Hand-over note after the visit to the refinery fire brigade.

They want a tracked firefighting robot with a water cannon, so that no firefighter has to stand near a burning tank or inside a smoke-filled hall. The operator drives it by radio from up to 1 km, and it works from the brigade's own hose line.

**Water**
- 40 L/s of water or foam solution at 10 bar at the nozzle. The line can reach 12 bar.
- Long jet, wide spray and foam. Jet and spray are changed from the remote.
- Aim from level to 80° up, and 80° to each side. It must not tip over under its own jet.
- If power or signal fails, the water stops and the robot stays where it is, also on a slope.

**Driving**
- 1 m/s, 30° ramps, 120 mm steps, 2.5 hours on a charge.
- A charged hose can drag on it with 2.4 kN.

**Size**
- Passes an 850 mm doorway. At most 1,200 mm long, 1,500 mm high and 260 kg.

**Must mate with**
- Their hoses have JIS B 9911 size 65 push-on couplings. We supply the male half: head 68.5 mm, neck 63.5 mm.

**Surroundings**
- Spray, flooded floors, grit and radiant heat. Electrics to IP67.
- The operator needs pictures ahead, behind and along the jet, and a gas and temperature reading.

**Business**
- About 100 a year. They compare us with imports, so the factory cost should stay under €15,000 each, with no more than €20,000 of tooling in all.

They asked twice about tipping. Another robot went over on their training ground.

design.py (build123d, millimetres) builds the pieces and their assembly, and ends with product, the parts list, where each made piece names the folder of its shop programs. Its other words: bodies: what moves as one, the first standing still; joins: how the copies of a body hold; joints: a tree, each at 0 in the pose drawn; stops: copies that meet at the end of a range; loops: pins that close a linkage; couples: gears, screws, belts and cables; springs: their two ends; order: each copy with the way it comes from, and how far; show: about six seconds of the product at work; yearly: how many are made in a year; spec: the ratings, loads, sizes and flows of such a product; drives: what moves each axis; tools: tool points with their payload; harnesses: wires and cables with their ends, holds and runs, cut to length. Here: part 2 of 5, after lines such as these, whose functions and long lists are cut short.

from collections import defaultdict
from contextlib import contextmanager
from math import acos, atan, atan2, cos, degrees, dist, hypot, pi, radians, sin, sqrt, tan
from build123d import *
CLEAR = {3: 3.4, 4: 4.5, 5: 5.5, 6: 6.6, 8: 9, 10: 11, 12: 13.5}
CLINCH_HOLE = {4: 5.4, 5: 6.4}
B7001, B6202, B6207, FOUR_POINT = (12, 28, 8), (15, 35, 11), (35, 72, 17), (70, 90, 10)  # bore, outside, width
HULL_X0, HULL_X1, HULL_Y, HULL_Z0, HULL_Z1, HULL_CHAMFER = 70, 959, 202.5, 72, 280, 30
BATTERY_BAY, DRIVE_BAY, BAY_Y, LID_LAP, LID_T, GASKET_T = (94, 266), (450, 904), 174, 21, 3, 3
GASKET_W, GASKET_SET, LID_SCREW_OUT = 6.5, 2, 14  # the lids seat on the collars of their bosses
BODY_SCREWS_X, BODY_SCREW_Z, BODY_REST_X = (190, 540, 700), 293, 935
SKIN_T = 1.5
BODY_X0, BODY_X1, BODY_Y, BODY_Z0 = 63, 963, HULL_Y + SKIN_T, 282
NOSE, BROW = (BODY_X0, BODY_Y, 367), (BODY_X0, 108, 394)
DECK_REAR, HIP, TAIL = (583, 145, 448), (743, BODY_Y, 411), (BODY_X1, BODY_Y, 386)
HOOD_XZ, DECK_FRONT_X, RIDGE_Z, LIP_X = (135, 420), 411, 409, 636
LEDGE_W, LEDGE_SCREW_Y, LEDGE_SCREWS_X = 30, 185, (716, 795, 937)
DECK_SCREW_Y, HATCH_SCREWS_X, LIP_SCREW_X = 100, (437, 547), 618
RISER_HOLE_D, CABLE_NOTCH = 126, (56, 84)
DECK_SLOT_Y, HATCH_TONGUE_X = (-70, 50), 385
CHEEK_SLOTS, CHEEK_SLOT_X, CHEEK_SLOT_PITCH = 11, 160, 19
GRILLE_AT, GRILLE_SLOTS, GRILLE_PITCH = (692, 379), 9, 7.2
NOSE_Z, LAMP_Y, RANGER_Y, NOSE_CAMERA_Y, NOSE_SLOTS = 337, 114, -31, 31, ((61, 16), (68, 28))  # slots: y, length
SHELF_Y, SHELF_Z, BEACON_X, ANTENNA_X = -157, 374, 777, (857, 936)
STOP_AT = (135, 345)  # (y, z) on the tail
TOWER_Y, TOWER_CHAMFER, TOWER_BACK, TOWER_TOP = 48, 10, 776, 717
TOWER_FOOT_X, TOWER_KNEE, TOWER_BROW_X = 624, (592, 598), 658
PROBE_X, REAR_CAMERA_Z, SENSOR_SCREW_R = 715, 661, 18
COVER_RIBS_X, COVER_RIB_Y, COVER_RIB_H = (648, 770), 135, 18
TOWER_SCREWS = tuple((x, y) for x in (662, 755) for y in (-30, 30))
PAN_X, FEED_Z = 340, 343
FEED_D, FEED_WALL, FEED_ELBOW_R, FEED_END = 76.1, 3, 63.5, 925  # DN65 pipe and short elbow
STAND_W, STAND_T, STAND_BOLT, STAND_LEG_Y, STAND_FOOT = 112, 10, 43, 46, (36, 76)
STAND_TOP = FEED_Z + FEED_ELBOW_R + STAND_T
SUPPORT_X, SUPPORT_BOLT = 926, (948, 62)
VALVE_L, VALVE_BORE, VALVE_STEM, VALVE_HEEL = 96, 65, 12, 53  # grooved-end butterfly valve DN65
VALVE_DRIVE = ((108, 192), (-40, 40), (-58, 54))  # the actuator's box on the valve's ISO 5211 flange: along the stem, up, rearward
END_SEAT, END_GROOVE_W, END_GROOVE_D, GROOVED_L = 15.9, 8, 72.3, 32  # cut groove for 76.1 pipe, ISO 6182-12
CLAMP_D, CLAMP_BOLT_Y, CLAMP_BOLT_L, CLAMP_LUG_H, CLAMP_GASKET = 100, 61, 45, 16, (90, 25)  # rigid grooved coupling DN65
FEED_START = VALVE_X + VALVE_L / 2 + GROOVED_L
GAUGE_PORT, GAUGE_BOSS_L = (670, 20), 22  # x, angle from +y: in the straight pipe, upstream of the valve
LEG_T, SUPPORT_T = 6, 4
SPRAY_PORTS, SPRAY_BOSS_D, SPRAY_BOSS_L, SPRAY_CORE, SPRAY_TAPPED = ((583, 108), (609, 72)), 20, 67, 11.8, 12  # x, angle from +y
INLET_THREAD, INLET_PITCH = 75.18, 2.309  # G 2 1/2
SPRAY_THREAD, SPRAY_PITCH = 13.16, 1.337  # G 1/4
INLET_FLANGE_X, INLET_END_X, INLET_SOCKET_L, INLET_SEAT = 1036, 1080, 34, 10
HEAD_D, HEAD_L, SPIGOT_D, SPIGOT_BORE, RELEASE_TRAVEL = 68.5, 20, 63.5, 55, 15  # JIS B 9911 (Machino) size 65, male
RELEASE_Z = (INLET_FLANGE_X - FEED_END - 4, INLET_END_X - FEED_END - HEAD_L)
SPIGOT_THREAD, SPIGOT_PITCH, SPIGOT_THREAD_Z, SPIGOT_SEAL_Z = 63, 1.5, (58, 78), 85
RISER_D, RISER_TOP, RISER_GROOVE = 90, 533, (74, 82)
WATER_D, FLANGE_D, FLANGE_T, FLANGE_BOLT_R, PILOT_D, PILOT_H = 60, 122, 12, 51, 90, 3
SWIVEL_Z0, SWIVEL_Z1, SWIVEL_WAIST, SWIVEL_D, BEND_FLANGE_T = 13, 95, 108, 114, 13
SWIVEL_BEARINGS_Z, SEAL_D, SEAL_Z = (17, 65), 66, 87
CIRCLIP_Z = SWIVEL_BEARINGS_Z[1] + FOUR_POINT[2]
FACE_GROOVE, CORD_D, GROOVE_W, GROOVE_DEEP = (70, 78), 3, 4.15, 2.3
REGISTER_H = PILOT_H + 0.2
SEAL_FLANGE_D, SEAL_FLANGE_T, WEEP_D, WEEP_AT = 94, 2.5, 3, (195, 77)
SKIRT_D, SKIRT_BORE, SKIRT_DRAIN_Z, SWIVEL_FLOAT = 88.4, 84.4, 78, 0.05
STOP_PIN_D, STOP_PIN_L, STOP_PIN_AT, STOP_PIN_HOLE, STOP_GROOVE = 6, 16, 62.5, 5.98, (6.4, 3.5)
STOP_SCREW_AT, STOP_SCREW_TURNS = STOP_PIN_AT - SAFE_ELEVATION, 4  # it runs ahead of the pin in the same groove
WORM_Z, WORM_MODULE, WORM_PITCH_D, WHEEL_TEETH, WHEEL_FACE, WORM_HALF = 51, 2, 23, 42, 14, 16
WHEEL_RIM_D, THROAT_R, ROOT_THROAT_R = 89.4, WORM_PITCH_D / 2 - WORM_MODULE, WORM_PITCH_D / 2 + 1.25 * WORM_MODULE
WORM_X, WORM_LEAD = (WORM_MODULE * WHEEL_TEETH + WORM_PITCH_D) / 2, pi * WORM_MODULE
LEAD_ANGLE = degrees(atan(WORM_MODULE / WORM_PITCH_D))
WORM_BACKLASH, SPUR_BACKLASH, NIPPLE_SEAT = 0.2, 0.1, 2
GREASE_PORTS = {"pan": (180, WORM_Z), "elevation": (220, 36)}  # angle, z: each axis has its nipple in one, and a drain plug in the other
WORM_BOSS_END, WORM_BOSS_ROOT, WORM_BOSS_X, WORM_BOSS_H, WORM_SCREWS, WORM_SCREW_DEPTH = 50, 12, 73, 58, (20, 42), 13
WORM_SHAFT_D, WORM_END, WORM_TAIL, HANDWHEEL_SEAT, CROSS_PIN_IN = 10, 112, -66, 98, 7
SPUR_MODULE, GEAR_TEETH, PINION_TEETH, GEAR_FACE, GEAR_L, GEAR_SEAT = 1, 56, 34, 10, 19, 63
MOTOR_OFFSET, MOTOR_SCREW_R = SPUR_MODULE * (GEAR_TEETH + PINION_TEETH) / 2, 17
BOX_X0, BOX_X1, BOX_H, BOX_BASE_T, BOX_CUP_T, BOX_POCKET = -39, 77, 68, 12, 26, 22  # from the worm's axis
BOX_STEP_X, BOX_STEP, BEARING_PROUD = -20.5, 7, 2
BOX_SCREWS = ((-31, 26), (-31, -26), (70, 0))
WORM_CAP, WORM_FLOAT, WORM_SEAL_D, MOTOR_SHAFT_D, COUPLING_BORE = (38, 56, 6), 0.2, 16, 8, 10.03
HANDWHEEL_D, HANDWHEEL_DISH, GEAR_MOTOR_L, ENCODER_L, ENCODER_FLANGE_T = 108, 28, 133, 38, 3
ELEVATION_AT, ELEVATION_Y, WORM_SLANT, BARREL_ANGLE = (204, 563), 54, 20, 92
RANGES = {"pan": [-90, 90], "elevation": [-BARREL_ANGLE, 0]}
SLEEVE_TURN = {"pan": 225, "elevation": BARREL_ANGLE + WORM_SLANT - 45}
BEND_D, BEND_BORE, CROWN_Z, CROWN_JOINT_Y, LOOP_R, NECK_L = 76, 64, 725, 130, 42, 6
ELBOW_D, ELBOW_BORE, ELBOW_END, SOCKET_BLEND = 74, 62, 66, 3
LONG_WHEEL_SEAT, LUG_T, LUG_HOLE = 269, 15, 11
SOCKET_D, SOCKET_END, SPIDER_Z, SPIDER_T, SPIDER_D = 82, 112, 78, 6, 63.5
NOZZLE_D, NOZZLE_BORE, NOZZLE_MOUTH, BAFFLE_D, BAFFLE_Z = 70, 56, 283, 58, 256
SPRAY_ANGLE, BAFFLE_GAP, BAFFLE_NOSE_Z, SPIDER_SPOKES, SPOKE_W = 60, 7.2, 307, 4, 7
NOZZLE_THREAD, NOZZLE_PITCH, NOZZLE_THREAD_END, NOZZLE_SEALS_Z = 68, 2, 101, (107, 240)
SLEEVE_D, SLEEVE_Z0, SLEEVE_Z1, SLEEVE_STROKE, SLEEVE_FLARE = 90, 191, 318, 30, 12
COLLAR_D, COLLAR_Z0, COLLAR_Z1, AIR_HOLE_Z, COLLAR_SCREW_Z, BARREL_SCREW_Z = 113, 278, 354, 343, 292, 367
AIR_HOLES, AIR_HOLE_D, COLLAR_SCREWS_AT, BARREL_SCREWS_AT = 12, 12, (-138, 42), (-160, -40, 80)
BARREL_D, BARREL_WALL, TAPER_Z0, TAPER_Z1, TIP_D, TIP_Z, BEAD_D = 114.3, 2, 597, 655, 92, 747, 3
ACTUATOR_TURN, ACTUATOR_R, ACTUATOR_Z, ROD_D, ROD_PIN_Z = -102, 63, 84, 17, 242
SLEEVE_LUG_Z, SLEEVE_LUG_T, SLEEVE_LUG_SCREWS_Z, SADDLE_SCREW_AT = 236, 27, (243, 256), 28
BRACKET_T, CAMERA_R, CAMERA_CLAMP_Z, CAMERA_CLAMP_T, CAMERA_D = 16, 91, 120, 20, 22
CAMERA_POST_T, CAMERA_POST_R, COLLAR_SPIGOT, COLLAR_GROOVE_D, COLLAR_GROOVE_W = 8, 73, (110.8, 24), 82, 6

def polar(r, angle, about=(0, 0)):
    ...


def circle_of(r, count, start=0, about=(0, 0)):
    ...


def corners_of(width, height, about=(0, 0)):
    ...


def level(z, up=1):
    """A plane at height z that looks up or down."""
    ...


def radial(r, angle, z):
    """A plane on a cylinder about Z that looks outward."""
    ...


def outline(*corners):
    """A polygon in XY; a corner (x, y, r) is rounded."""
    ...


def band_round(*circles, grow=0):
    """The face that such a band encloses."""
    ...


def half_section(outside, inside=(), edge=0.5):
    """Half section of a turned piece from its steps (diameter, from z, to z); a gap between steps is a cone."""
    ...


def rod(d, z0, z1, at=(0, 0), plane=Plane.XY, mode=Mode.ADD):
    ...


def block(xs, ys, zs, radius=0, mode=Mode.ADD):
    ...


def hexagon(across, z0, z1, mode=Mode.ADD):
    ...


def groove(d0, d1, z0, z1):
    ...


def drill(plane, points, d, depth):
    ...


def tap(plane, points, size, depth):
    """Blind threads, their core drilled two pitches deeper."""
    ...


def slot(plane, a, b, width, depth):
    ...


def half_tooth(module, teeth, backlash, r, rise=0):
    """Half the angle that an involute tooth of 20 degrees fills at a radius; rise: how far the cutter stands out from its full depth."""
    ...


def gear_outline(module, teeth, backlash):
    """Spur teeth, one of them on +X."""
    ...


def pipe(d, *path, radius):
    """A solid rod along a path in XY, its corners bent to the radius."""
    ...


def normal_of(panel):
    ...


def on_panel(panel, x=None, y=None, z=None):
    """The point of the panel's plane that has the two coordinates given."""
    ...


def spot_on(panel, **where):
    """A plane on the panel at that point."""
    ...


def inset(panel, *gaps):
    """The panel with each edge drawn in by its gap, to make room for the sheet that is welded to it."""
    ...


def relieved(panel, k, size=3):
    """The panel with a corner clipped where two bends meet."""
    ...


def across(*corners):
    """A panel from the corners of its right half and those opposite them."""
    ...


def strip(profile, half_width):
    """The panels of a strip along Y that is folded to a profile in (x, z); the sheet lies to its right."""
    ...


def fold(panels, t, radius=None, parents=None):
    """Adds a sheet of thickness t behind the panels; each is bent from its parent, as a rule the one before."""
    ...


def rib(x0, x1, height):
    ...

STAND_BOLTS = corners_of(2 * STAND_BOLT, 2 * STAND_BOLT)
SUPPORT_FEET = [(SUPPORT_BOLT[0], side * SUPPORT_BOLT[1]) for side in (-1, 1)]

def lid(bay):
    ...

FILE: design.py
def lid_gasket(bay):
    with BuildPart() as frame:
        block((bay[0] - GASKET_W, bay[1] + GASKET_W), (-BAY_Y - GASKET_W, BAY_Y + GASKET_W), (0, GASKET_T), 8 + GASKET_W)
        block(bay, (-BAY_Y, BAY_Y), (0, GASKET_T), 8, mode=Mode.SUBTRACT)
    return frame.part


def make_battery_lid():
    return lid(BATTERY_BAY)


def make_drive_lid():
    return lid(DRIVE_BAY)


def make_battery_lid_gasket():
    return lid_gasket(BATTERY_BAY)


def make_drive_lid_gasket():
    return lid_gasket(DRIVE_BAY)


# ---------------------------------------------------------------- upper body and tower

CHEEK_PLANE, HAUNCH_PLANE = (BROW, DECK_REAR, HIP), (DECK_REAR, TAIL, HIP)
HOOD = on_panel(CHEEK_PLANE, x=HOOD_XZ[0], z=HOOD_XZ[1])
DECK_FRONT = on_panel(CHEEK_PLANE, x=DECK_FRONT_X, z=DECK_REAR[2])
RIDGE = on_panel(HAUNCH_PLANE, x=BODY_X1, z=RIDGE_Z)
FORE_DECK, REAR_DECK = across(DECK_FRONT, HOOD), across(RIDGE, DECK_REAR)
HAUNCH = {1: [DECK_REAR, RIDGE, TAIL, HIP], -1: [(x, -y, z) for x, y, z in (HIP, TAIL, RIDGE, DECK_REAR)]}
TOWER_FLOOR = [tuple(Vector(p) + normal_of(REAR_DECK) * SKIN_T) for p in REAR_DECK]
HATCH_SCREWS = [(x, side * DECK_SCREW_Y) for x in HATCH_SCREWS_X for side in (-1, 1)]
LIP_SCREWS = [spot_on(REAR_DECK, x=LIP_SCREW_X, y=side * DECK_SCREW_Y) for side in (-1, 1)]
LEDGE_SCREWS = {side: [spot_on(HAUNCH[side], x=x, y=side * LEDGE_SCREW_Y) for x in LEDGE_SCREWS_X] for side in (-1, 1)}
NOSE_FACE = Plane((BODY_X0, 0, NOSE_Z), (0, 1, 0), (-1, 0, 0))
RISER_HOLE = spot_on(FORE_DECK, x=PAN_X, y=0)
PROBE_SEAT = Plane((PROBE_X, 0, TOWER_TOP))
REAR_CAMERA_SEAT = Plane((TOWER_BACK, 0, REAR_CAMERA_Z), (0, 0, 1), (1, 0, 0))
SENSOR_SCREWS = circle_of(SENSOR_SCREW_R, 2, 90)
SPRAY_HOLES, SPRAY_HOLE_D = [(x, (DECK_REAR[2] - FEED_Z) / tan(radians(angle))) for x, angle in SPRAY_PORTS], 24


def pierce(spots, d):
    for spot in spots:
        rod(d, -2 * SKIN_T, 2 * SKIN_T, plane=spot, mode=Mode.SUBTRACT)


def cable_notch(grow=0, start=0):
    half, reach, r = CABLE_NOTCH[0] / 2 + grow, CABLE_NOTCH[1] + grow, 12 + grow
    return outline((-half, -start), (-half, -reach, r), (half, -reach, r), (half, -start))


def deck_slot(x0, x1, z0, z1):
    """The way for the riser and its cables when the body is drawn off forward"""
    block((x0, x1), DECK_SLOT_Y, (z0, z1), mode=Mode.SUBTRACT)


def make_edge_trim():
    with BuildPart() as trim:
        extrude(Pos(Z=1) * cable_notch(4, 57), -SKIN_T - 2)
        extrude(cable_notch(4, 57) - cable_notch(), -SKIN_T, mode=Mode.SUBTRACT)
        extrude(Pos(Z=1) * cable_notch(-1.2), -SKIN_T - 2, mode=Mode.SUBTRACT)
        deck_slot(0, RISER_HOLE_D, -5, 5)
    return trim.part


def make_body_deck():
    lip = on_panel(REAR_DECK, x=LIP_X, y=DECK_REAR[1] - 8)
    with BuildPart() as deck:
        fold([across(BROW, NOSE, (BODY_X0, BODY_Y, BODY_Z0)), across(HOOD, BROW), FORE_DECK, across(DECK_REAR, DECK_FRONT),
              across(lip, (DECK_REAR[0], lip[1], DECK_REAR[2]))], SKIN_T)
        drill(NOSE_FACE, [(-LAMP_Y, 0), (LAMP_Y, 0)], 48.4, SKIN_T)
        drill(NOSE_FACE, [(RANGER_Y, 0)], 30.4, SKIN_T)
        drill(NOSE_FACE, [(NOSE_CAMERA_Y, 0)], 22.4, SKIN_T)
        for y, length in ((side * y, length) for y, length in NOSE_SLOTS for side in (-1, 1)):
            slot(NOSE_FACE, (y, -length / 2), (y, length / 2), 2, SKIN_T)
        rod(RISER_HOLE_D, -5, 5, plane=RISER_HOLE, mode=Mode.SUBTRACT)
        extrude(RISER_HOLE * cable_notch(), -SKIN_T, mode=Mode.SUBTRACT)
        top = DECK_REAR[2]
        block((HATCH_SCREWS_X[0] + 5, HATCH_SCREWS_X[1] - 5), (14 - DECK_SCREW_Y, DECK_SCREW_Y - 14), (top - SKIN_T, top), 10,
              mode=Mode.SUBTRACT)
        deck_slot(PAN_X, LIP_X + 5, RIDGE_Z, top)
        drill(level(top), HATCH_SCREWS, CLINCH_HOLE[5], SKIN_T)
        pierce(LIP_SCREWS, CLINCH_HOLE[5])
    return deck.part


def make_deck_hatch():
    with BuildPart() as hatch:
        block((HATCH_SCREWS_X[0] - 12, HATCH_SCREWS_X[1] + 12), (-DECK_SCREW_Y - 10, DECK_SCREW_Y + 10), (0, SKIN_T), 8)
        block((HATCH_TONGUE_X, DECK_REAR[0] - 1), (DECK_SLOT_Y[0] - 8, 8 - DECK_SLOT_Y[0]), (0, SKIN_T), 5)
        drill(level(SKIN_T), [(PAN_X, 0)], RISER_HOLE_D, SKIN_T)
        drill(level(SKIN_T), HATCH_SCREWS, 6, SKIN_T)
        drill(level(SKIN_T), SPRAY_HOLES, SPRAY_HOLE_D, SKIN_T)
    return hatch.part


def make_right_body_side():
    wall = [(BODY_X0, BODY_Y, BODY_Z0), NOSE, HIP, TAIL, (BODY_X1, BODY_Y, BODY_Z0)]
    toe = Vector(HIP) + (Vector(DECK_REAR) - Vector(HIP)) * LEDGE_W / (BODY_Y - DECK_REAR[1])
    ledge = [tuple(toe), on_panel(HAUNCH_PLANE, x=BODY_X1, y=BODY_Y - LEDGE_W), TAIL, HIP]
    with BuildPart() as side:
        fold([inset(wall, SKIN_T, 0, 0, SKIN_T, 0), inset(ledge, 0, SKIN_T + 0.5, 0, 1.5)], SKIN_T)
        pierce([spot_on(wall, x=x, z=BODY_SCREW_Z) for x in BODY_SCREWS_X], 7.5)
        pierce(LEDGE_SCREWS[1], CLINCH_HOLE[5])
    return side.part


def make_left_body_side():
    right = make_right_body_side()
    with BuildPart() as side:
        mirror(right, about=Plane.XZ)
        for k in range(GRILLE_SLOTS):  # sounder grille
            half, z = 18 if k % 2 else 9, GRILLE_AT[1] - k * GRILLE_PITCH
            slot(Plane.XZ.offset(BODY_Y), (GRILLE_AT[0] - half, z), (GRILLE_AT[0] + half, z), 3.5, SKIN_T)
    return side.part


def make_right_shoulder():
    with BuildPart() as facet:
        fold([inset([NOSE, BROW, HIP], SKIN_T + 0.05, 0.05, SKIN_T)], SKIN_T)
    return facet.part


def make_right_cheek():
    with BuildPart() as facet:
        fold([inset([BROW, HOOD, DECK_FRONT, DECK_REAR, HIP], 1.2, 1.3, 1.3, 0.5, 0.05)], SKIN_T)
        for k in range(CHEEK_SLOTS):
            spot = spot_on(CHEEK_PLANE, x=CHEEK_SLOT_X + k * CHEEK_SLOT_PITCH, z=408 + 1.6 * k)
            slot(spot, (-4, 8), (4, -8), 5, SKIN_T)
    return facet.part


def other_side(piece):
    with BuildPart() as opposite:
        mirror(piece, about=Plane.XZ)
    return opposite.part


def make_left_shoulder():
    return other_side(make_right_shoulder())


def make_left_cheek():
    return other_side(make_right_cheek())


def make_body_tail():
    with BuildPart() as tail:
        fold([across((BODY_X1, BODY_Y, BODY_Z0), TAIL, RIDGE)], SKIN_T)
        slot(Plane.YZ.offset(BODY_X1), (0, FEED_Z), (0, HULL_Z1), 82, SKIN_T)  # it lifts off the inlet with the rear cover
        drill(Plane.YZ.offset(BODY_X1), [STOP_AT], 22.3, SKIN_T)
    return tail.part


def make_rear_cover():
    with BuildPart() as cover:
        fold([REAR_DECK[::-1], HAUNCH[1][::-1], HAUNCH[-1][::-1]], SKIN_T, parents=(0, 0))
        pierce(LIP_SCREWS + LEDGE_SCREWS[1] + LEDGE_SCREWS[-1], 6.5)
        pierce([spot_on(REAR_DECK, x=x, y=y) for x, y in TOWER_SCREWS], 6)
        pierce([spot_on(REAR_DECK, x=PROBE_X - 5, y=0)], 56)
        pierce([spot_on(REAR_DECK, x=x, y=y) for x, y in SPRAY_HOLES], SPRAY_HOLE_D)
        pierce([spot_on(HAUNCH[-1], x=BEACON_X, y=SHELF_Y)], 34)
        pierce([spot_on(HAUNCH[-1], x=x, y=SHELF_Y) for x in ANTENNA_X], 27)
    return cover.part


def make_cover_rib():
    return rib(-COVER_RIB_Y, COVER_RIB_Y, COVER_RIB_H)


def make_antenna_shelf():
    x0, x1, wall = BEACON_X - 25, ANTENNA_X[1] + 18, SKIN_T - BODY_Y
    with BuildPart() as shelf:
        fold([[(x0, wall, SHELF_Z), (x1, wall, SHELF_Z), (x1, SHELF_Y + 22, SHELF_Z), (x0, SHELF_Y + 22, SHELF_Z)],
              [(x0, wall, SHELF_Z - 22), (x1, wall, SHELF_Z - 22), (x1, wall, SHELF_Z), (x0, wall, SHELF_Z)]], SKIN_T)
        drill(level(SHELF_Z), [(BEACON_X, SHELF_Y)], 22.3, SKIN_T)
        drill(level(SHELF_Z), [(x, SHELF_Y) for x in ANTENNA_X], 16.2, SKIN_T)
    return shelf.part


SOUNDER_SEAT = Plane((GRILLE_AT[0], 26 - BODY_Y, GRILLE_AT[1] - GRILLE_PITCH * (GRILLE_SLOTS - 1) / 2), (1, 0, 0), (0, -1, 0))


def make_sounder_bracket():
    rise = BODY_Y - SKIN_T + SOUNDER_SEAT.origin.Y
    with BuildPart() as bracket:
        fold(strip([(-58, rise), (-36, rise), (-36, 0), (22, 0)], 20), SKIN_T)
        drill(Plane.XY, [(0, 0)], 22.3, SKIN_T)
    return bracket.part


def tower_edges():
    """Foot, knee and brow on the edge of the tower's front, and the same where the chamfer meets its right side."""
    floor = lambda x: (x, on_panel(TOWER_FLOOR, x=x, y=0)[2])
    profile = [floor(TOWER_FOOT_X), TOWER_KNEE, (TOWER_BROW_X, TOWER_TOP), (TOWER_BACK, TOWER_TOP), floor(TOWER_BACK)]
    front = [(x, TOWER_Y - TOWER_CHAMFER, z) for x, z in profile[:3]]
    return front, inset([(x, TOWER_Y, z) for x, z in profile], TOWER_CHAMFER, TOWER_CHAMFER, 0, 0, 0)


def make_right_tower_side():
    front, side = tower_edges()
    lower = inset([front[0], front[1], side[1], side[0]], 1.1, 0.5, 0, 0.2)
    upper = inset([front[1], front[2], side[2], side[1]], 1.1, SKIN_T + 0.5, 0, 0.5)
    with BuildPart() as wall:
        fold([inset(side, 0, 0, SKIN_T, 0, 0), relieved(lower, 2), relieved(upper, 3)], SKIN_T, parents=(0, 0))
    return wall.part


def make_left_tower_side():
    return other_side(make_right_tower_side())


def make_tower_front():
    front, side = tower_edges()
    with BuildPart() as face:
        fold([across(front[1], front[0]), across(front[2], front[1]), across(side[3], side[2], front[2])], SKIN_T)
        drill(PROBE_SEAT, [(0, 0)], 18, SKIN_T)
        drill(PROBE_SEAT, SENSOR_SCREWS, CLINCH_HOLE[4], SKIN_T)
    return face.part


def make_tower_back():
    y = TOWER_Y - SKIN_T
    heel, toe = (on_panel(TOWER_FLOOR, x=x, y=y) for x in (TOWER_BACK, TOWER_FOOT_X + 20))
    with BuildPart() as back:
        fold([across(heel, (TOWER_BACK, y, TOWER_TOP - SKIN_T)), across(toe, heel)], SKIN_T)
        drill(REAR_CAMERA_SEAT, [(0, 0)], 22, SKIN_T)
        drill(REAR_CAMERA_SEAT, SENSOR_SCREWS, CLINCH_HOLE[4], SKIN_T)
        pierce([spot_on(REAR_DECK, x=x, y=y).offset(SKIN_T) for x, y in TOWER_SCREWS], CLINCH_HOLE[5])
        pierce([spot_on(REAR_DECK, x=PROBE_X - 5, y=0).offset(SKIN_T)], 56)
    return back.part


# ---------------------------------------------------------------- waterway in the body

def make_feed_pipe():
    with BuildPart() as tube:
        rod(FEED_D, FEED_START, FEED_END)
        rod(FEED_D - 2 * FEED_WALL, PAN_X, FEED_END, mode=Mode.SUBTRACT)
        for x, angle in (*SPRAY_PORTS, GAUGE_PORT):
            drill(radial(FEED_D / 2, angle, x), [(0, 0)], SPRAY_BOSS_D + 0.25, FEED_D / 4)
    return tube.part


def make_feed_elbow():
    with BuildPart() as elbow:
        with BuildSketch(Plane.XZ):
            with Locations((FEED_ELBOW_R, 0)):
                Circle(FEED_D / 2)
                Circle(FEED_D / 2 - FEED_WALL, mode=Mode.SUBTRACT)
        revolve(axis=Axis.Z, revolution_arc=90)
    return elbow.part


def pipe_boss(length):
    with BuildPart() as boss:
        revolve(half_section([(SPRAY_BOSS_D, 0, length)],
                             [(SPRAY_CORE, 0, length - SPRAY_TAPPED), (SPRAY_THREAD, length - SPRAY_TAPPED, length)]), Axis.Z)
    return boss.part


def make_spray_boss():
    return pipe_boss(SPRAY_BOSS_L)


def make_gauge_boss():
    return pipe_boss(GAUGE_BOSS_L)


def make_cooling_nozzle():
    with BuildPart() as nozzle:
        revolve(half_section([(SPRAY_THREAD, -9, 0), (12, 0, 14)]), Axis.Z)
        hexagon(17, 0, 7)
        revolve(half_section([(4, 10, 12), (10, 14, 14)], edge=0), Axis.Z, mode=Mode.SUBTRACT)
    return nozzle.part


def square_flange(bore, holes):
    with BuildPart() as flange:
        block((-STAND_W / 2, STAND_W / 2), (-STAND_W / 2, STAND_W / 2), (0, STAND_T), 10)
        drill(level(STAND_T), [(0, 0)], bore, STAND_T)
        drill(level(STAND_T), STAND_BOLTS, holes, STAND_T)
    return flange.part


def make_stand_flange():
    return square_flange(FEED_D - 2 * FEED_WALL, 8)


def make_grooved_nipple():
    """z runs from the end that meets the valve"""
    with BuildPart() as nipple:
        revolve(half_section([(FEED_D - 1, 0, 0), (FEED_D, 0.5, GROOVED_L)],
                             [(VALVE_BORE, 0, GROOVED_L - 7), (FEED_D - 2 * FEED_WALL, GROOVED_L, GROOVED_L)], edge=0), Axis.Z)
        groove(END_GROOVE_D, FEED_D, END_SEAT, END_SEAT + END_GROOVE_W)
    return nipple.part


CLAMP_BOLTS = [(way * CLAMP_BOLT_Y, 0) for way in (-1, 1)]


def make_coupling_half():
    """Its keys lie in the grooves of both ends, and are eased toward the lugs"""
    half, (room, width) = END_SEAT + END_GROOVE_W - 0.4, CLAMP_GASKET
    with BuildPart() as housing:
        revolve(half_section([(86, -half, 3 - half), (CLAMP_D, -15, 15), (86, half - 3, half)], edge=0), Axis.Z)
        block((-CLAMP_BOLT_Y - 13, CLAMP_BOLT_Y + 13), (0, CLAMP_LUG_H), (-14, 14))
        block((-CLAMP_D, CLAMP_D), (-CLAMP_D, 1), (-half, half), mode=Mode.SUBTRACT)
        block((-FEED_D / 2 - 0.4, FEED_D / 2 + 0.4), (0, 20), (-half, half), mode=Mode.SUBTRACT)
        for d, reach in ((END_GROOVE_D, half), (FEED_D + 0.4, END_SEAT), (room, width / 2)):
            rod(d, -reach, reach, mode=Mode.SUBTRACT)
        with Locations(*CLAMP_BOLTS):
            Box(CLEAR[10], 2 * CLAMP_LUG_H, CLEAR[10], mode=Mode.SUBTRACT)
    return housing.part


def make_coupling_bolt():
    """Its square neck keeps it from turning in the lower half, so the nut alone is worked, from above"""
    with BuildPart() as bolt:
        rod(24, 0, 5)
        fillet(bolt.edges().sort_by(Axis.Z)[-1], 4.5)
        revolve(half_section([(10, -CLAMP_BOLT_L, 0)]), Axis.Z)
        block((-5.2, 5.2), (-5.2, 5.2), (-6, 0), 0.5)
    return bolt.part


def make_coupling_gasket():
    room, width = CLAMP_GASKET
    with BuildPart() as gasket:
        revolve(half_section([(room + 2, -width / 2, width / 2)], [(FEED_D, -width / 2, width / 2)], edge=1), Axis.Z)
        groove(FEED_D, FEED_D + 6, -5, 5)
    return gasket.part


def make_water_valve():
    """Grooved body with its stem along X; the couplings centre and carry it"""
    half, pad = VALVE_L / 2, VALVE_DRIVE[0][0]
    with BuildPart() as valve:
        revolve(half_section([(FEED_D, -half, -20), (90, -20, 20), (FEED_D, 20, half)]), Axis.Z)
        for way in (-1, 1):
            groove(END_GROOVE_D, FEED_D, *sorted(way * (half - END_SEAT - z) for z in (0, END_GROOVE_W)))
        rod(32, -VALVE_HEEL, pad, plane=Plane.YZ)
        rod(65, pad - 10, pad, plane=Plane.YZ)
        block(*VALVE_DRIVE, 8)
        rod(VALVE_BORE, -half, half, mode=Mode.SUBTRACT)
        rod(VALVE_STEM + 0.1, -45.1, pad + 18.1, plane=Plane.YZ, mode=Mode.SUBTRACT)
    return valve.part


def make_valve_disc():
    with BuildPart() as flap:
        Sphere(VALVE_BORE / 2 - 0.05)
        Box(VALVE_BORE, VALVE_BORE, VALVE_STEM + 1, mode=Mode.INTERSECT)
        rod(VALVE_STEM, -45, VALVE_DRIVE[0][0] + 18, plane=Plane.YZ)
    return flap.part


def make_pressure_sensor():
    with BuildPart() as sensor:
        revolve(half_section([(SPRAY_THREAD, -10, 0), (17, 0, 32)]), Axis.Z)
        hexagon(19, 0, 7)
    return sensor.part


def make_riser_foot():
    return square_flange(RISER_D - 3.8, CLEAR[8])


def make_stand_leg():
    height, reach = STAND_TOP - STAND_T - HULL_Z1, STAND_FOOT[1] - STAND_LEG_Y
    with BuildPart() as leg:
        fold([across((0, 49, 0), (reach + 13, 49, 0)), across((0, 37, height), (0, 49, 30), (0, 49, 0))], LEG_T, 2 * LEG_T)
        drill(level(LEG_T), [(reach, side * STAND_FOOT[0]) for side in (-1, 1)], 10, LEG_T)
    return leg.part


def make_pipe_support():
    height, reach = FEED_Z - HULL_Z1, SUPPORT_BOLT[0] - SUPPORT_X
    with BuildPart() as support:
        fold([across((0, 76, 0), (reach + 11, 76, 0)), across((0, 56, height), (0, 76, 24), (0, 76, 0))], SUPPORT_T, 5)
        drill(Plane.YZ.offset(SUPPORT_T), [(0, height)], 86.2, SUPPORT_T)
        drill(level(SUPPORT_T), [(reach, y) for _, y in SUPPORT_FEET], 11, SUPPORT_T)
    return support.part


def make_inlet_socket():
    with BuildPart() as socket:
        revolve(half_section([(86, 0, INLET_SOCKET_L)], [(WATER_D, 0, INLET_SEAT), (INLET_THREAD, INLET_SEAT, INLET_SOCKET_L)], edge=1), Axis.Z)
        groove(70, 76, INLET_SEAT, INLET_SEAT + 5)
    return socket.part


def make_inlet_washer():
    with BuildPart() as washer:
        rod(72, 0, 3)
        drill(level(3), [(0, 0)], WATER_D, 3)
    return washer.part


def make_inlet_nipple():
    """It carries the coupling on an M63 x 1.5 thread, and its end stops the release ring; z runs from the feed pipe's end."""
    (floor, mouth), end = SPIGOT_THREAD_Z, RELEASE_Z[0] - RELEASE_TRAVEL
    with BuildPart() as nipple:
        revolve(half_section([(INLET_THREAD, 12.5, 36), (78, 36, end)],
                             [(WATER_D, 12.5, 25), (SPIGOT_BORE, floor - 5, floor), (SPIGOT_THREAD, floor, mouth), (SPIGOT_D + 0.2, mouth + 1, end)],
                             edge=1), Axis.Z)
        groove(71.5, INLET_THREAD, 31, 36)
        groove(SPIGOT_BORE, SPIGOT_THREAD + 0.6, floor, floor + GROOVE_W)
        groove(SPIGOT_D, SPIGOT_D + 5, SPIGOT_SEAL_Z - GROOVE_W / 2, SPIGOT_SEAL_Z + GROOVE_W / 2)
    return nipple.part

def make_inlet_coupling():
    """Male half of a JIS B 9911 size 65 push-on coupling: the hose's pawls drop in behind its head."""
    (floor, mouth), head, end = SPIGOT_THREAD_Z, RELEASE_Z[1], RELEASE_Z[1] + HEAD_L
    with BuildPart() as coupling:
        revolve(half_section([(SPIGOT_THREAD - 2, floor, floor), (SPIGOT_THREAD, floor + 1, mouth + 1), (SPIGOT_D, mouth + 2, head),
                              (HEAD_D, head, end - 3), (HEAD_D - 4, end, end)], [(SPIGOT_BORE, floor, end)], edge=0.2), Axis.Z)
        groove(SPIGOT_THREAD - 2.2, SPIGOT_THREAD, mouth + 1 - GROOVE_W, mouth + 1)
    return coupling.part


def make_release_ring():
    """The pawls push it back as they catch; slid up to the head, as drawn, it lifts them out."""
    z0, z1 = RELEASE_Z
    with BuildPart() as ring:
        revolve(half_section([(88, z0, z0), (93, z0 + 2.5, z0 + 5.5), (88, z0 + 8, z0 + 8), (HEAD_D + 0.5, z0 + 8, z1 - 3), (SPIGOT_D + 2.5, z1, z1)],
                             [(SPIGOT_D + 0.4, z0, z1)], edge=0.3), Axis.Z)
    return ring.part


def make_riser():
    top = RISER_TOP - STAND_TOP
    with BuildPart() as riser:
        revolve(half_section([(RISER_D - 4, 0, STAND_T), (RISER_D, STAND_T, top - FLANGE_T), (FLANGE_D, top - FLANGE_T, top)],
                             [(BEND_BORE, 0, top - REGISTER_H), (PILOT_D, top - REGISTER_H, top)]), Axis.Z)
        groove(*RISER_GROOVE, 0, GROOVE_DEEP)
        drill(level(top), circle_of(FLANGE_BOLT_R, 4, 45), 6, FLANGE_T)
    return riser.part


# ---------------------------------------------------------------- swivel with worm drive, for pan and for elevation

WORM_SCREW_HOLES = corners_of(*WORM_SCREWS)
MOTOR_SCREW_HOLES = circle_of(MOTOR_SCREW_R, 4, 45)
BEND_SCREWS = [polar(FLANGE_BOLT_R, angle) for angle in (60, 120, 240, 300)]  # clear of the pipe, which leaves toward +X
WORM_SHOULDER = WORM_BOSS_END + BEARING_PROUD - B7001[2]
SET_SCREW_Z = (GEAR_FACE + GEAR_L) / 2
KEY_FLOOR, KEY_Z = 33.1, (28, 82)


def swivel_housing_body(stock=0):
    """The casting's outside; stock is left on the faces that are machined."""
    z0, z1, y, half = SWIVEL_Z0 - stock, SWIVEL_Z1 + stock, WORM_BOSS_END + stock, WORM_BOSS_H / 2
    with BuildPart() as casting:
        revolve(half_section([(SWIVEL_D + 2, z0, 24), (SWIVEL_WAIST, 28, 61), (SWIVEL_D, 64, z1)], edge=0), Axis.Z)
        for way in (-1, 1):
            ends = [Plane.XZ.offset(way * d) * outline((WORM_BOSS_ROOT, WORM_Z - half + less), (WORM_BOSS_X - less, WORM_Z - half + less, 4),
                                                       (WORM_BOSS_X - less, WORM_Z + half - less, 4), (WORM_BOSS_ROOT, WORM_Z + half - less))
                    for d in (0, y) for less in [d * tan(radians(1.2))]]
            loft(ends, ruled=True)
    return casting.part


def stop_groove(axis):
    """The arc in the housing's face in which that axis's stop pin runs; each housing has both"""
    start, end = (STOP_PIN_AT + SLEEVE_TURN[axis] + angle for angle in RANGES[axis])
    with BuildSketch(mode=Mode.PRIVATE) as arc:
        SlotArc(Edge.make_three_point_arc(*(polar(FLANGE_BOLT_R, angle) for angle in (start, (start + end) / 2, end))), STOP_GROOVE[0])
    return arc.face()


def make_swivel_housing():
    body, ledge = swivel_housing_body(), SWIVEL_Z1 - SEAL_FLANGE_T
    with BuildPart() as housing:
        add(body)
        revolve(half_section([(84, SWIVEL_Z0, SWIVEL_BEARINGS_Z[0]), (FOUR_POINT[1], SWIVEL_BEARINGS_Z[0], ledge - 0.4),
                              (FOUR_POINT[1] + 0.8, ledge, ledge), (SEAL_FLANGE_D, ledge, SWIVEL_Z1 - 0.3), (SEAL_FLANGE_D + 0.6, SWIVEL_Z1, SWIVEL_Z1)],
                             edge=0), Axis.Z, mode=Mode.SUBTRACT)
        for axis in RANGES:
            extrude(Pos(Z=SWIVEL_Z0) * stop_groove(axis), STOP_GROOVE[1], dir=(0, 0, 1), mode=Mode.SUBTRACT)
        drill(radial(SWIVEL_D / 2, *WEEP_AT), [(0, 0)], WEEP_D, 14)  # what passes the seal runs out here, ahead of the bearings
        rod(B7001[1], -WORM_BOSS_END, WORM_BOSS_END, (WORM_X, WORM_Z), Plane.XZ, mode=Mode.SUBTRACT)
        for way in (-1, 1):
            block((WORM_BOSS_ROOT, WORM_BOSS_X), (way * WORM_BOSS_END, way * SWIVEL_D), (0, SWIVEL_Z1), mode=Mode.SUBTRACT)
            tap(Plane((WORM_X, way * WORM_BOSS_END, WORM_Z), (1, 0, 0), (0, way, 0)), WORM_SCREW_HOLES, 5, WORM_SCREW_DEPTH)
        tap(level(SWIVEL_Z1), circle_of(FLANGE_BOLT_R, 12), 6, 14)
        for port in GREASE_PORTS.values():
            drill(radial(SWIVEL_WAIST / 2, *port), [(0, 0)], 6, 10)
            drill(radial(SWIVEL_WAIST / 2, *port), [(0, 0)], 14, NIPPLE_SEAT)
    return housing.part


def make_swivel_sleeve():
    end = SWIVEL_Z1 - 1
    with BuildPart() as sleeve:
        revolve(half_section([(PILOT_D - 0.1, -PILOT_H, 0), (FLANGE_D, 0, FLANGE_T), (76, FLANGE_T, SWIVEL_BEARINGS_Z[0]),
                              (FOUR_POINT[0], SWIVEL_BEARINGS_Z[0], 81), (SEAL_D, 81, end - 2), (SEAL_D - 1.5, end, end)],
                             [(WATER_D, -PILOT_H, end)]), Axis.Z)
        groove(*FACE_GROOVE, -PILOT_H, GROOVE_DEEP - PILOT_H)
        groove(67, FOUR_POINT[0], CIRCLIP_Z - 0.1, CIRCLIP_Z + 2.55)
        slot(radial(FOUR_POINT[0] / 2, 180, 0), (KEY_Z[0] + 3, 0), (KEY_Z[1], 0), 6, FOUR_POINT[0] / 2 - KEY_FLOOR)
        drill(level(FLANGE_T), [polar(FLANGE_BOLT_R, STOP_PIN_AT)], STOP_PIN_HOLE, FLANGE_T)
        drill(level(FLANGE_T), [polar(FLANGE_BOLT_R, STOP_SCREW_AT)], 8, FLANGE_T)
        with Locations(*[(*p, FLANGE_T) for p in circle_of(FLANGE_BOLT_R, 4)]):
            CounterBoreHole(CLEAR[6] / 2, 5.5, 6.5, FLANGE_T)
    return sleeve.part


def make_stop_pin():
    with BuildPart() as dowel:
        revolve(half_section([(STOP_PIN_D, 0, STOP_PIN_L)], edge=0.3), Axis.Z)
    return dowel.part


def make_stop_screw():
    with BuildPart() as screw:
        revolve(half_section([(5.5, -STOP_PIN_L, -FLANGE_T), (8, -FLANGE_T, 0)], edge=0.3), Axis.Z)
        hexagon(4, -5, 0, mode=Mode.SUBTRACT)
    return screw.part


def make_seal_carrier():
    """The bend clamps it on the housing's ledge. Its skirt stands on the upper bearing's outer ring and carries the turret's weight,
    as the housing's shoulder under the lower ring takes the water's thrust; it is faced to suit, to leave SWIVEL_FLOAT"""
    skirt, foot, ledge, top = CIRCLIP_Z + SWIVEL_FLOAT, SEAL_Z - 5, SWIVEL_Z1 - SEAL_FLANGE_T, SWIVEL_Z1 + REGISTER_H
    with BuildPart() as carrier:
        revolve(half_section([(SKIRT_D, skirt, foot), (PILOT_D - 0.1, foot, ledge), (SEAL_FLANGE_D - 0.3, ledge, SWIVEL_Z1 - 0.2),
                              (PILOT_D - 0.1, SWIVEL_Z1 - 0.2, top)], [(SKIRT_BORE, skirt, foot), (SEAL_D + 0.2, foot, top)], edge=0.3), Axis.Z)
        groove(SEAL_D, SEAL_D + 5.2, SEAL_Z - GROOVE_W / 2, SEAL_Z + GROOVE_W / 2)
        groove(*FACE_GROOVE, top - GROOVE_DEEP, top)
        for angle in range(0, 360, 90):  # to the weep hole, by the gap round the skirt
            drill(radial(SKIRT_D / 2, angle, SKIRT_DRAIN_Z), [(0, 0)], WEEP_D, 4)
    return carrier.part


# The worm wheel is throated: its teeth wrap the worm and bear across their width. It is parted at its middle into two halves on one key,
# whose teeth are milled from the parting face, as the hob cuts no throat
WHEEL_HALVES = {"Worm wheel": WORM_Z - SWIVEL_BEARINGS_Z[0] - FOUR_POINT[2], "Worm wheel top": SWIVEL_BEARINGS_Z[1] - WORM_Z}


def wheel_half_blank(length):
    rim = -WHEEL_FACE / 2
    return half_section([(76, -length, 2 - length), (78, 2 - length, rim), (WHEEL_RIM_D, rim, 0)], [(FOUR_POINT[0] + 0.1, -length, 0)], edge=0.3)


def throat_rise(depth):
    """How far the teeth's roots rise round the worm, at a depth under the parting face."""
    return ROOT_THROAT_R - sqrt(ROOT_THROAT_R ** 2 - depth ** 2)


def gap_flanks(depth):
    """Three points on each flank of a tooth gap, from the root outward. Where the helix would undercut a flank, that runs straight."""
    pitch_r, slope = WORM_MODULE * WHEEL_TEETH / 2, tan(radians(LEAD_ANGLE))
    root, over = WORM_X - ROOT_THROAT_R + throat_rise(depth), WHEEL_RIM_D / 2 + 0.3
    straight = ROOT_THROAT_R * sin(atan(slope / tan(radians(20))))
    return [[polar(r, tooth - degrees(z * slope / pitch_r) + way * half_tooth(WORM_MODULE, WHEEL_TEETH, WORM_BACKLASH, r, throat_rise(z)))
             for r in (root, (root + over) / 2, over)] for tooth, way, z in ((0, 1, max(depth, straight)), (360 / WHEEL_TEETH, -1, depth))]


def wheel_half(length):
    sections = []
    for depth in range(-1, WHEEL_FACE // 2 + 2):
        a, b = ([(*p, -depth) for p in flank] for flank in gap_flanks(depth))
        sections.append(Wire([Edge.make_three_point_arc(*a), Edge.make_line(a[2], b[2]), Edge.make_three_point_arc(*b[::-1]), Edge.make_line(b[0], a[0])]))
    with BuildPart() as wheel:
        revolve(wheel_half_blank(length), Axis.Z)
        Torus(WORM_X, THROAT_R, mode=Mode.SUBTRACT)
        with PolarLocations(0, WHEEL_TEETH):
            add(Solid.make_loft(sections), mode=Mode.SUBTRACT)
        block((-KEY_FLOOR - 4.1, 0), (-3, 3), (-length, 0), mode=Mode.SUBTRACT)
    return wheel.part


def make_worm_wheel():
    return wheel_half(WHEEL_HALVES["Worm wheel"])


def make_worm_wheel_top():
    return wheel_half(WHEEL_HALVES["Worm wheel top"])


WORM_ROOT_D, WORM_TIP_D = WORM_PITCH_D - 2.5 * WORM_MODULE, WORM_PITCH_D + 2 * WORM_MODULE


def worm_gap(d):
    """Width of the worm's groove at a diameter."""
    return WORM_LEAD / 2 + (d - WORM_PITCH_D) * tan(radians(20))


def worm_blank(grinding=0):
    journal, seat = WORM_SHOULDER + B7001[2], B7001[0] + grinding
    return half_section([(6, WORM_TAIL, -journal), (seat, -journal, -WORM_SHOULDER), (16, -WORM_SHOULDER, -WORM_HALF),
                         (WORM_TIP_D, -WORM_HALF, WORM_HALF), (16, WORM_HALF, WORM_SHOULDER), (seat, WORM_SHOULDER, journal),
                         (WORM_SHAFT_D, journal, WORM_END)])


def make_worm():  # single start, right hand
    over = WORM_TIP_D + 1
    gap = Face(Wire.make_polygon([(d / 2, 0, way * worm_gap(d) / 2) for d, way in ((WORM_ROOT_D, -1), (over, -1), (over, 1), (WORM_ROOT_D, 1))]))
    turn = Solid.sweep(gap, Wire([Edge.make_helix(WORM_LEAD, WORM_LEAD, WORM_PITCH_D / 2)]), is_frenet=True)
    with BuildPart() as worm:
        revolve(Rot(Z=50) * worm_blank(), Axis.Z)
        for k in range(-3, 3):
            add(Pos(Z=k * WORM_LEAD) * turn, mode=Mode.SUBTRACT)
        block((4, 6), (-5, 5), (GEAR_SEAT + SET_SCREW_Z - 3, GEAR_SEAT + SET_SCREW_Z + 3), mode=Mode.SUBTRACT)
        block((2.5, 4), (-4, 4), (WORM_TAIL, WORM_TAIL + 8), mode=Mode.SUBTRACT)
        drill(radial(5, 0, WORM_END - CROSS_PIN_IN), [(0, 0)], 3, 10)
    return worm.part


def spur_blank(teeth, bore):
    return half_section([(SPUR_MODULE * (teeth + 2), 0, GEAR_FACE), (24, GEAR_FACE, GEAR_L)], [(bore + 0.03, 0, GEAR_L)], edge=0.3)


def spur_gear(teeth, bore):
    with BuildPart() as gear:
        revolve(spur_blank(teeth, bore), Axis.Z)
        rod(SPUR_MODULE * (teeth + 3), 0, GEAR_FACE, mode=Mode.SUBTRACT)
        extrude(gear_outline(SPUR_MODULE, teeth, SPUR_BACKLASH), GEAR_FACE)
        revolve(half_section([(bore + 0.63, 0, 0), (bore + 0.03, 0.3, GEAR_FACE)], edge=0), Axis.Z, mode=Mode.SUBTRACT)
        drill(radial(12, 0, SET_SCREW_Z), [(0, 0)], 5, 12)
    return gear.part


def make_worm_gear():
    return spur_gear(GEAR_TEETH, WORM_SHAFT_D)


def make_motor_pinion():
    return spur_gear(PINION_TEETH, MOTOR_SHAFT_D)


def make_gear_box_base():
    top, motor = level(BOX_BASE_T), [(MOTOR_OFFSET + x, y) for x, y in MOTOR_SCREW_HOLES]
    with BuildPart() as base:
        block((BOX_X0, BOX_X1), (-BOX_H / 2, BOX_H / 2), (0, BOX_BASE_T), 2)
        block((BOX_X0, BOX_STEP_X), (-BOX_H / 2, BOX_H / 2), (0, BOX_STEP), mode=Mode.SUBTRACT)
        rod(B7001[1], 0, BEARING_PROUD, mode=Mode.SUBTRACT)
        drill(top, [(0, 0), (MOTOR_OFFSET, 0)], 22, BOX_BASE_T)
        drill(top, WORM_SCREW_HOLES, CLEAR[5], BOX_BASE_T)
        drill(top, WORM_SCREW_HOLES, 10, 5.5)
        drill(top, motor, CLEAR[4], BOX_BASE_T)
        drill(top, motor, 8, 4.5)
        drill(top, BOX_SCREWS, 4, BOX_BASE_T)
    return base.part


def gear_room(grow=0):
    return band_round((0, 0, SPUR_MODULE * GEAR_TEETH / 2 + 2.5), (MOTOR_OFFSET, 0, SPUR_MODULE * PINION_TEETH / 2 + 3), grow=grow)


def make_gear_box_cover():
    top = level(BOX_CUP_T)
    with BuildPart() as cover:
        block((BOX_X0, BOX_X1), (-BOX_H / 2, BOX_H / 2), (0, BOX_CUP_T), 2)
        extrude(gear_room(), BOX_POCKET, mode=Mode.SUBTRACT)
        drill(top, [(0, 0)], WORM_SEAL_D, BOX_CUP_T)
        drill(top, BOX_SCREWS, CLEAR[4], BOX_CUP_T)
        drill(top, BOX_SCREWS, 8, 6)
    return cover.part


def make_worm_seal():
    with BuildPart() as seal:
        revolve(half_section([(WORM_SEAL_D, 0, 4)], [(10, 0, 4)], edge=0.3), Axis.Z)
    return seal.part


def make_worm_cap():
    w, h, t = WORM_CAP
    with BuildPart() as plate:
        block((-w / 2, w / 2), (-h / 2, h / 2), (0, t), 4)
        rod(B7001[1], 0, BEARING_PROUD + WORM_FLOAT, mode=Mode.SUBTRACT)
        drill(level(t), [(0, 0)], 22, t)
        drill(level(t), WORM_SCREW_HOLES, CLEAR[5], t)
    return plate.part


def make_encoder():
    w, h, _ = WORM_CAP
    with BuildPart() as encoder:
        block((1 - w / 2, w / 2 - 1), (-h / 2, h / 2), (0, ENCODER_FLANGE_T), 4)
        revolve(half_section([(36, 0, ENCODER_L)], edge=1), Axis.Z)
        rod(12.2, 0, 12.2, mode=Mode.SUBTRACT)
        drill(level(ENCODER_FLANGE_T), WORM_SCREW_HOLES, CLEAR[5], ENCODER_FLANGE_T)
    return encoder.part


def make_encoder_hub():
    with BuildPart() as hub:
        revolve(half_section([(12, 2.5, 12)], [(6.04, 2.5, 12)], edge=0), Axis.Z)
        block((2.53, 4), (-2.5, 2.5), (2.5, 12))
    return hub.part


def make_gear_motor():
    with BuildPart() as motor:
        block((-23, 23), (-23, 23), (-46, 0), 4)
        revolve(half_section([(48, -GEAR_MOTOR_L, -46), (21.9, -46, 3)], edge=1.5), Axis.Z)
        rod(8.1, -20, 3, mode=Mode.SUBTRACT)
        drill(Plane.XY, MOTOR_SCREW_HOLES, 4, 12)
    return motor.part


def make_gear_motor_shaft():
    with BuildPart() as shaft:
        revolve(half_section([(MOTOR_SHAFT_D, -19.9, 32)]), Axis.Z)
        block((3.5, 5), (-4, 4), (14, 32), mode=Mode.SUBTRACT)
    return shaft.part


def make_handwheel():
    """Two-spoke wheel with its handle folded in; z runs from the end of the hub."""
    r = HANDWHEEL_D / 2
    with BuildPart() as wheel:
        revolve(half_section([(24, 0, 24)], edge=1), Axis.Z)
        revolve(Plane.XZ * outline(*[(x, HANDWHEEL_DISH + z, 3.5) for x, z in ((r - 8, -8), (r, -8), (r, 8), (r - 8, 8))]), Axis.Z)
        spokes = outline((-12, 13), (12, 13), (r - 5, HANDWHEEL_DISH - 6), (r - 5, HANDWHEEL_DISH + 2), (12, 24), (-12, 24),
                         (5 - r, HANDWHEEL_DISH + 2), (5 - r, HANDWHEEL_DISH - 6))
        extrude(Plane.XZ * spokes, 13, both=True)
        rod(20, HANDWHEEL_DISH - 4, HANDWHEEL_DISH + 14, (r - 13, 0))
        handle = Plane((r - 13, 0, HANDWHEEL_DISH + 8), (0, 1, 0), (-1, 0, 0))
        revolve(handle * half_section([(11, 0, 12), (15, 12, 12), (19, 55, 66), (15, 69, 69)]), Axis(handle.origin, handle.z_dir))
        rod(10.05, 0, 15, mode=Mode.SUBTRACT)
        drill(radial(12, 90, CROSS_PIN_IN), [(0, 0)], 3, 24)
    return wheel.part


def make_shaft_coupling():
    with BuildPart() as sleeve:
        revolve(half_section([(16, -16, 16)], [(COUPLING_BORE, -16, 16)]), Axis.Z)
        drill(radial(8, 0, 0), [(-CROSS_PIN_IN, 0), (CROSS_PIN_IN + 1, 0)], 3, 16)
    return sleeve.part


def make_handwheel_shaft():
    z0, z1 = WORM_END + 1, LONG_WHEEL_SEAT + 2 * CROSS_PIN_IN
    with BuildPart() as shaft:
        revolve(half_section([(WORM_SHAFT_D, z0, z1)]), Axis.Z)
        drill(radial(5, 0, 0), [(z0 + CROSS_PIN_IN, 0), (z1 - CROSS_PIN_IN, 0)], 3, 10)
    return shaft.part


def make_grease_nipple():
    with BuildPart() as nipple:
        revolve(half_section([(6, -6, 9), (5, 9, 14), (7, 16, 18), (5, 20, 20)], edge=0), Axis.Z)
        hexagon(10, 0, 9)
    return nipple.part


# ---------------------------------------------------------------- cast bends: each lies in XY, its flange on the origin and facing -Y

BEND_RISE = CROWN_Z - RISER_TOP - SWIVEL_Z1
LOOP_SPAN, LOOP_RISE = dist(ELEVATION_AT, (PAN_X, CROWN_Z)), BEND_FLANGE_T + NECK_L + LOOP_R
LOOP_SLANT = degrees(atan2(CROWN_Z - ELEVATION_AT[1], PAN_X - ELEVATION_AT[0]))
BEND_PATH = ((0, 0), (0, BEND_RISE), (CROWN_JOINT_Y, BEND_RISE)), BEND_RISE - BEND_FLANGE_T - NECK_L
LOOP_PATH = ((0, 0), (0, LOOP_RISE), (LOOP_SPAN, LOOP_RISE), (LOOP_SPAN, CROWN_JOINT_Y - ELEVATION_Y - SWIVEL_Z1)), LOOP_R
ELBOW_PATH = ((0, 0), (0, ELEVATION_Y), (ELBOW_END - SOCKET_BLEND, ELEVATION_Y)), ELEVATION_Y - FLANGE_T - 2
BEND_FLANGE = [(SWIVEL_D, 0, BEND_FLANGE_T), (88, BEND_FLANGE_T, BEND_FLANGE_T + 2), (80, 16.2, 16.2), (75.5, 19, 19)]
ELBOW_FLANGE = [(FLANGE_D, 0, FLANGE_T - 1), (81, FLANGE_T - 1, FLANGE_T - 1), (73, FLANGE_T + 2, FLANGE_T + 2)]
FLANGE_FACE = Plane((0, 0, 0), (1, 0, 0), (0, 1, 0))
OUTLET = Plane((0, ELEVATION_Y, 0), (0, 0, 1), (1, 0, 0))  # the barrel's axis in the outlet elbow


def flanged_bend(path, d, bore, flange):
    points, radius = path
    add(pipe(d, *points, radius=radius))
    revolve(FLANGE_FACE * half_section(flange, edge=0), Axis.Y)
    add(pipe(bore, *points, radius=radius), mode=Mode.SUBTRACT)
    rod(PILOT_D, 0, REGISTER_H, plane=FLANGE_FACE, mode=Mode.SUBTRACT)


def make_return_bend():
    with BuildPart() as bend:
        flanged_bend(BEND_PATH, BEND_D, BEND_BORE, BEND_FLANGE)
        drill(FLANGE_FACE.offset(BEND_FLANGE_T), BEND_SCREWS, CLEAR[6], BEND_FLANGE_T)
    return bend.part


def make_return_loop():  # cast apart from the bend, so that each parts in one plane
    with BuildPart() as loop:
        flanged_bend(LOOP_PATH, BEND_D, BEND_BORE, BEND_FLANGE)
        drill(FLANGE_FACE.offset(BEND_FLANGE_T), BEND_SCREWS, CLEAR[6], BEND_FLANGE_T)
    return loop.part


def socket_section():
    """The outlet elbow's end, which seats the spider and takes the nozzle's thread and seal."""
    start, floor = ELBOW_END - SOCKET_BLEND, NOZZLE_Z0 - 0.5
    wall = half_section([(ELBOW_D, start, start), (SOCKET_D, ELBOW_END, SOCKET_END)],
                        [(ELBOW_BORE, start, start), (NOZZLE_BORE + 2, ELBOW_END - 1, SPIDER_Z), (SPIDER_D + 0.3, SPIDER_Z, floor),
                         (NOZZLE_THREAD, floor, NOZZLE_THREAD_END), (NOZZLE_D + 0.1, NOZZLE_THREAD_END, SOCKET_END)])
    return (wall - half_section([(NOZZLE_THREAD + 0.6, floor, floor + GROOVE_W)], edge=0)).face()


def make_outlet_elbow():
    with BuildPart() as elbow:
        flanged_bend(ELBOW_PATH, ELBOW_D, ELBOW_BORE, ELBOW_FLANGE)
        revolve(OUTLET * socket_section(), Axis(OUTLET.origin, OUTLET.z_dir))
        drill(FLANGE_FACE.offset(FLANGE_T), circle_of(FLANGE_BOLT_R, 4, 45), 6, FLANGE_T)
        drill(FLANGE_FACE.offset(FLANGE_T), [polar(FLANGE_BOLT_R, -45 - STOP_SCREW_AT)], CLEAR[8], FLANGE_T)  # to the stop screw
        for way in (-1, 1):
            seat = OUTLET.location * radial(SOCKET_D / 2, ACTUATOR_TURN + way * SADDLE_SCREW_AT, BRACKET_SCREW_Z).location
            tap(Plane(seat), [(0, 0)], 5, 7.5)
    return elbow.part


def make_shaft_lug():
    """Saddle on the crown of the return bend that steadies the long handwheel shaft; X lies along that shaft."""
    shaft = WORM_X - LOOP_SPAN * sin(radians(LOOP_SLANT - WORM_SLANT))
    with BuildPart() as lug:
        extrude(outline((0, 0), (0, shaft - 14, 3), (33, shaft - 14, 3), (33, -32), (39, -16), (57, -7, 2), (43, 21)), LUG_T)
        drill(level(LUG_T), [(0, 0)], BEND_D + 0.4, LUG_T)
        drill(Plane.YZ.offset(33), [(shaft, LUG_T / 2)], LUG_HOLE, 33)
    return lug.part


# ---------------------------------------------------------------- nozzle and foam barrel: the actuator lies toward +X

NOZZLE_Z0 = SPIDER_Z + SPIDER_T
BRACKET_SCREW_Z = ACTUATOR_Z - BRACKET_T / 2 - 2
ACTUATOR_SCREWS = [(ACTUATOR_R, -11), (ACTUATOR_R, 11)]
SADDLE_T, STEM_D, STEM_THREAD = 6.5, 14, 18


def make_spider():
    with BuildPart() as spider:
        rod(SPIDER_D, 0, SPIDER_T)
        with BuildSketch() as ports:
            Circle(NOZZLE_BORE / 2)
            Circle(10, mode=Mode.SUBTRACT)
            with PolarLocations(NOZZLE_BORE / 4, SPIDER_SPOKES):
                Rectangle(NOZZLE_BORE / 2 + 2, SPOKE_W, mode=Mode.SUBTRACT)
            fillet(ports.vertices(), 3)
        extrude(amount=SPIDER_T, mode=Mode.SUBTRACT)
        drill(level(SPIDER_T), [(0, 0)], 10.2, SPIDER_T)
    return spider.part


def make_baffle_stem():
    with BuildPart() as stem:
        revolve(half_section([(10, NOZZLE_Z0 - STEM_THREAD - 2, NOZZLE_Z0), (STEM_D, NOZZLE_Z0, BAFFLE_Z), (10, BAFFLE_Z, BAFFLE_Z + STEM_THREAD)],
                             edge=0.7), Axis.Z)
        groove(7.8, 10, NOZZLE_Z0 - 3, NOZZLE_Z0)
        groove(7.8, 10, BAFFLE_Z, BAFFLE_Z + 3)
    return stem.part


def baffle_cone(d):
    """Height of the baffle's cone at a diameter."""
    return NOZZLE_MOUTH + BAFFLE_GAP / sin(radians(SPRAY_ANGLE)) + (d - NOZZLE_BORE) / 2 / tan(radians(SPRAY_ANGLE))


def make_baffle():
    rim, nose = baffle_cone(BAFFLE_D), BAFFLE_NOSE_Z
    with BuildPart() as baffle:
        revolve(half_section([(18, BAFFLE_Z, baffle_cone(18)), (BAFFLE_D, rim, rim + 3), (16, nose - 4, nose + 4), (6, nose + 7, nose + 7)],
                             edge=0), Axis.Z)
        tap(level(BAFFLE_Z, -1), [(0, 0)], 10, STEM_THREAD + 3)
        drill(radial(8, 90, nose), [(0, 0)], 5, 16)  # for a tommy bar
    return baffle.part


def make_nozzle_body():
    shoulder = NOZZLE_THREAD_END + 1
    with BuildPart() as body:
        revolve(half_section([(NOZZLE_THREAD, NOZZLE_Z0, shoulder), (NOZZLE_D, shoulder, NOZZLE_MOUTH)],
                             [(NOZZLE_BORE, NOZZLE_Z0, NOZZLE_MOUTH)], edge=1), Axis.Z)
        groove(65, NOZZLE_THREAD, shoulder - GROOVE_W, shoulder)
        for z in NOZZLE_SEALS_Z:
            groove(65, NOZZLE_D, z - GROOVE_W / 2, z + GROOVE_W / 2)
    return body.part


def make_spray_sleeve():
    with BuildPart() as sleeve:
        revolve(half_section([(SLEEVE_D, SLEEVE_Z0, SLEEVE_Z1)], [(NOZZLE_D + 0.2, SLEEVE_Z0, SLEEVE_Z1 - SLEEVE_FLARE), (80, SLEEVE_Z1, SLEEVE_Z1)],
                             edge=1), Axis.Z)
        groove(COLLAR_GROOVE_D, SLEEVE_D, COLLAR_SCREW_Z - COLLAR_GROOVE_W / 2, COLLAR_SCREW_Z + COLLAR_GROOVE_W / 2)
        for way in (-1, 1):
            tap(radial(SLEEVE_D / 2, way * SADDLE_SCREW_AT, 0), [(z, 0) for z in SLEEVE_LUG_SCREWS_Z], 4, 6.6)
    return sleeve.part


def make_foam_collar():
    top = COLLAR_Z1 + COLLAR_SPIGOT[1]
    with BuildPart() as collar:
        revolve(half_section([(COLLAR_D, COLLAR_Z0, COLLAR_Z1), (COLLAR_SPIGOT[0], COLLAR_Z1, top)],
                             [(SLEEVE_D + 0.15, COLLAR_Z0, SLEEVE_Z1), (82, SLEEVE_Z1, SLEEVE_Z1 + 6), (96, SLEEVE_Z1 + 6, top)], edge=1), Axis.Z)
        for k in range(AIR_HOLES):
            drill(radial(COLLAR_D / 2, 360 * k / AIR_HOLES - 6, AIR_HOLE_Z), [(0, 0)], AIR_HOLE_D, 12)
        for angle in COLLAR_SCREWS_AT:
            drill(radial(COLLAR_D / 2, angle, COLLAR_SCREW_Z), [(0, 0)], 5, 13)
        for angle in BARREL_SCREWS_AT:
            drill(radial(COLLAR_D / 2, angle, BARREL_SCREW_Z), [(0, 0)], 5, 12)
    return collar.part


def make_foam_barrel():
    seat = COLLAR_Z1 + COLLAR_SPIGOT[1] + 1
    with BuildPart() as tube:
        revolve(half_section([(BARREL_D, COLLAR_Z1, TAPER_Z0)],
                             [(COLLAR_SPIGOT[0] + 0.2, COLLAR_Z1, seat), (BARREL_D - 2 * BARREL_WALL, seat + 2, TAPER_Z0)], edge=0), Axis.Z)
        for angle in BARREL_SCREWS_AT:
            drill(radial(BARREL_D / 2, angle, BARREL_SCREW_Z), [(0, 0)], CLEAR[5], 5)
    return tube.part
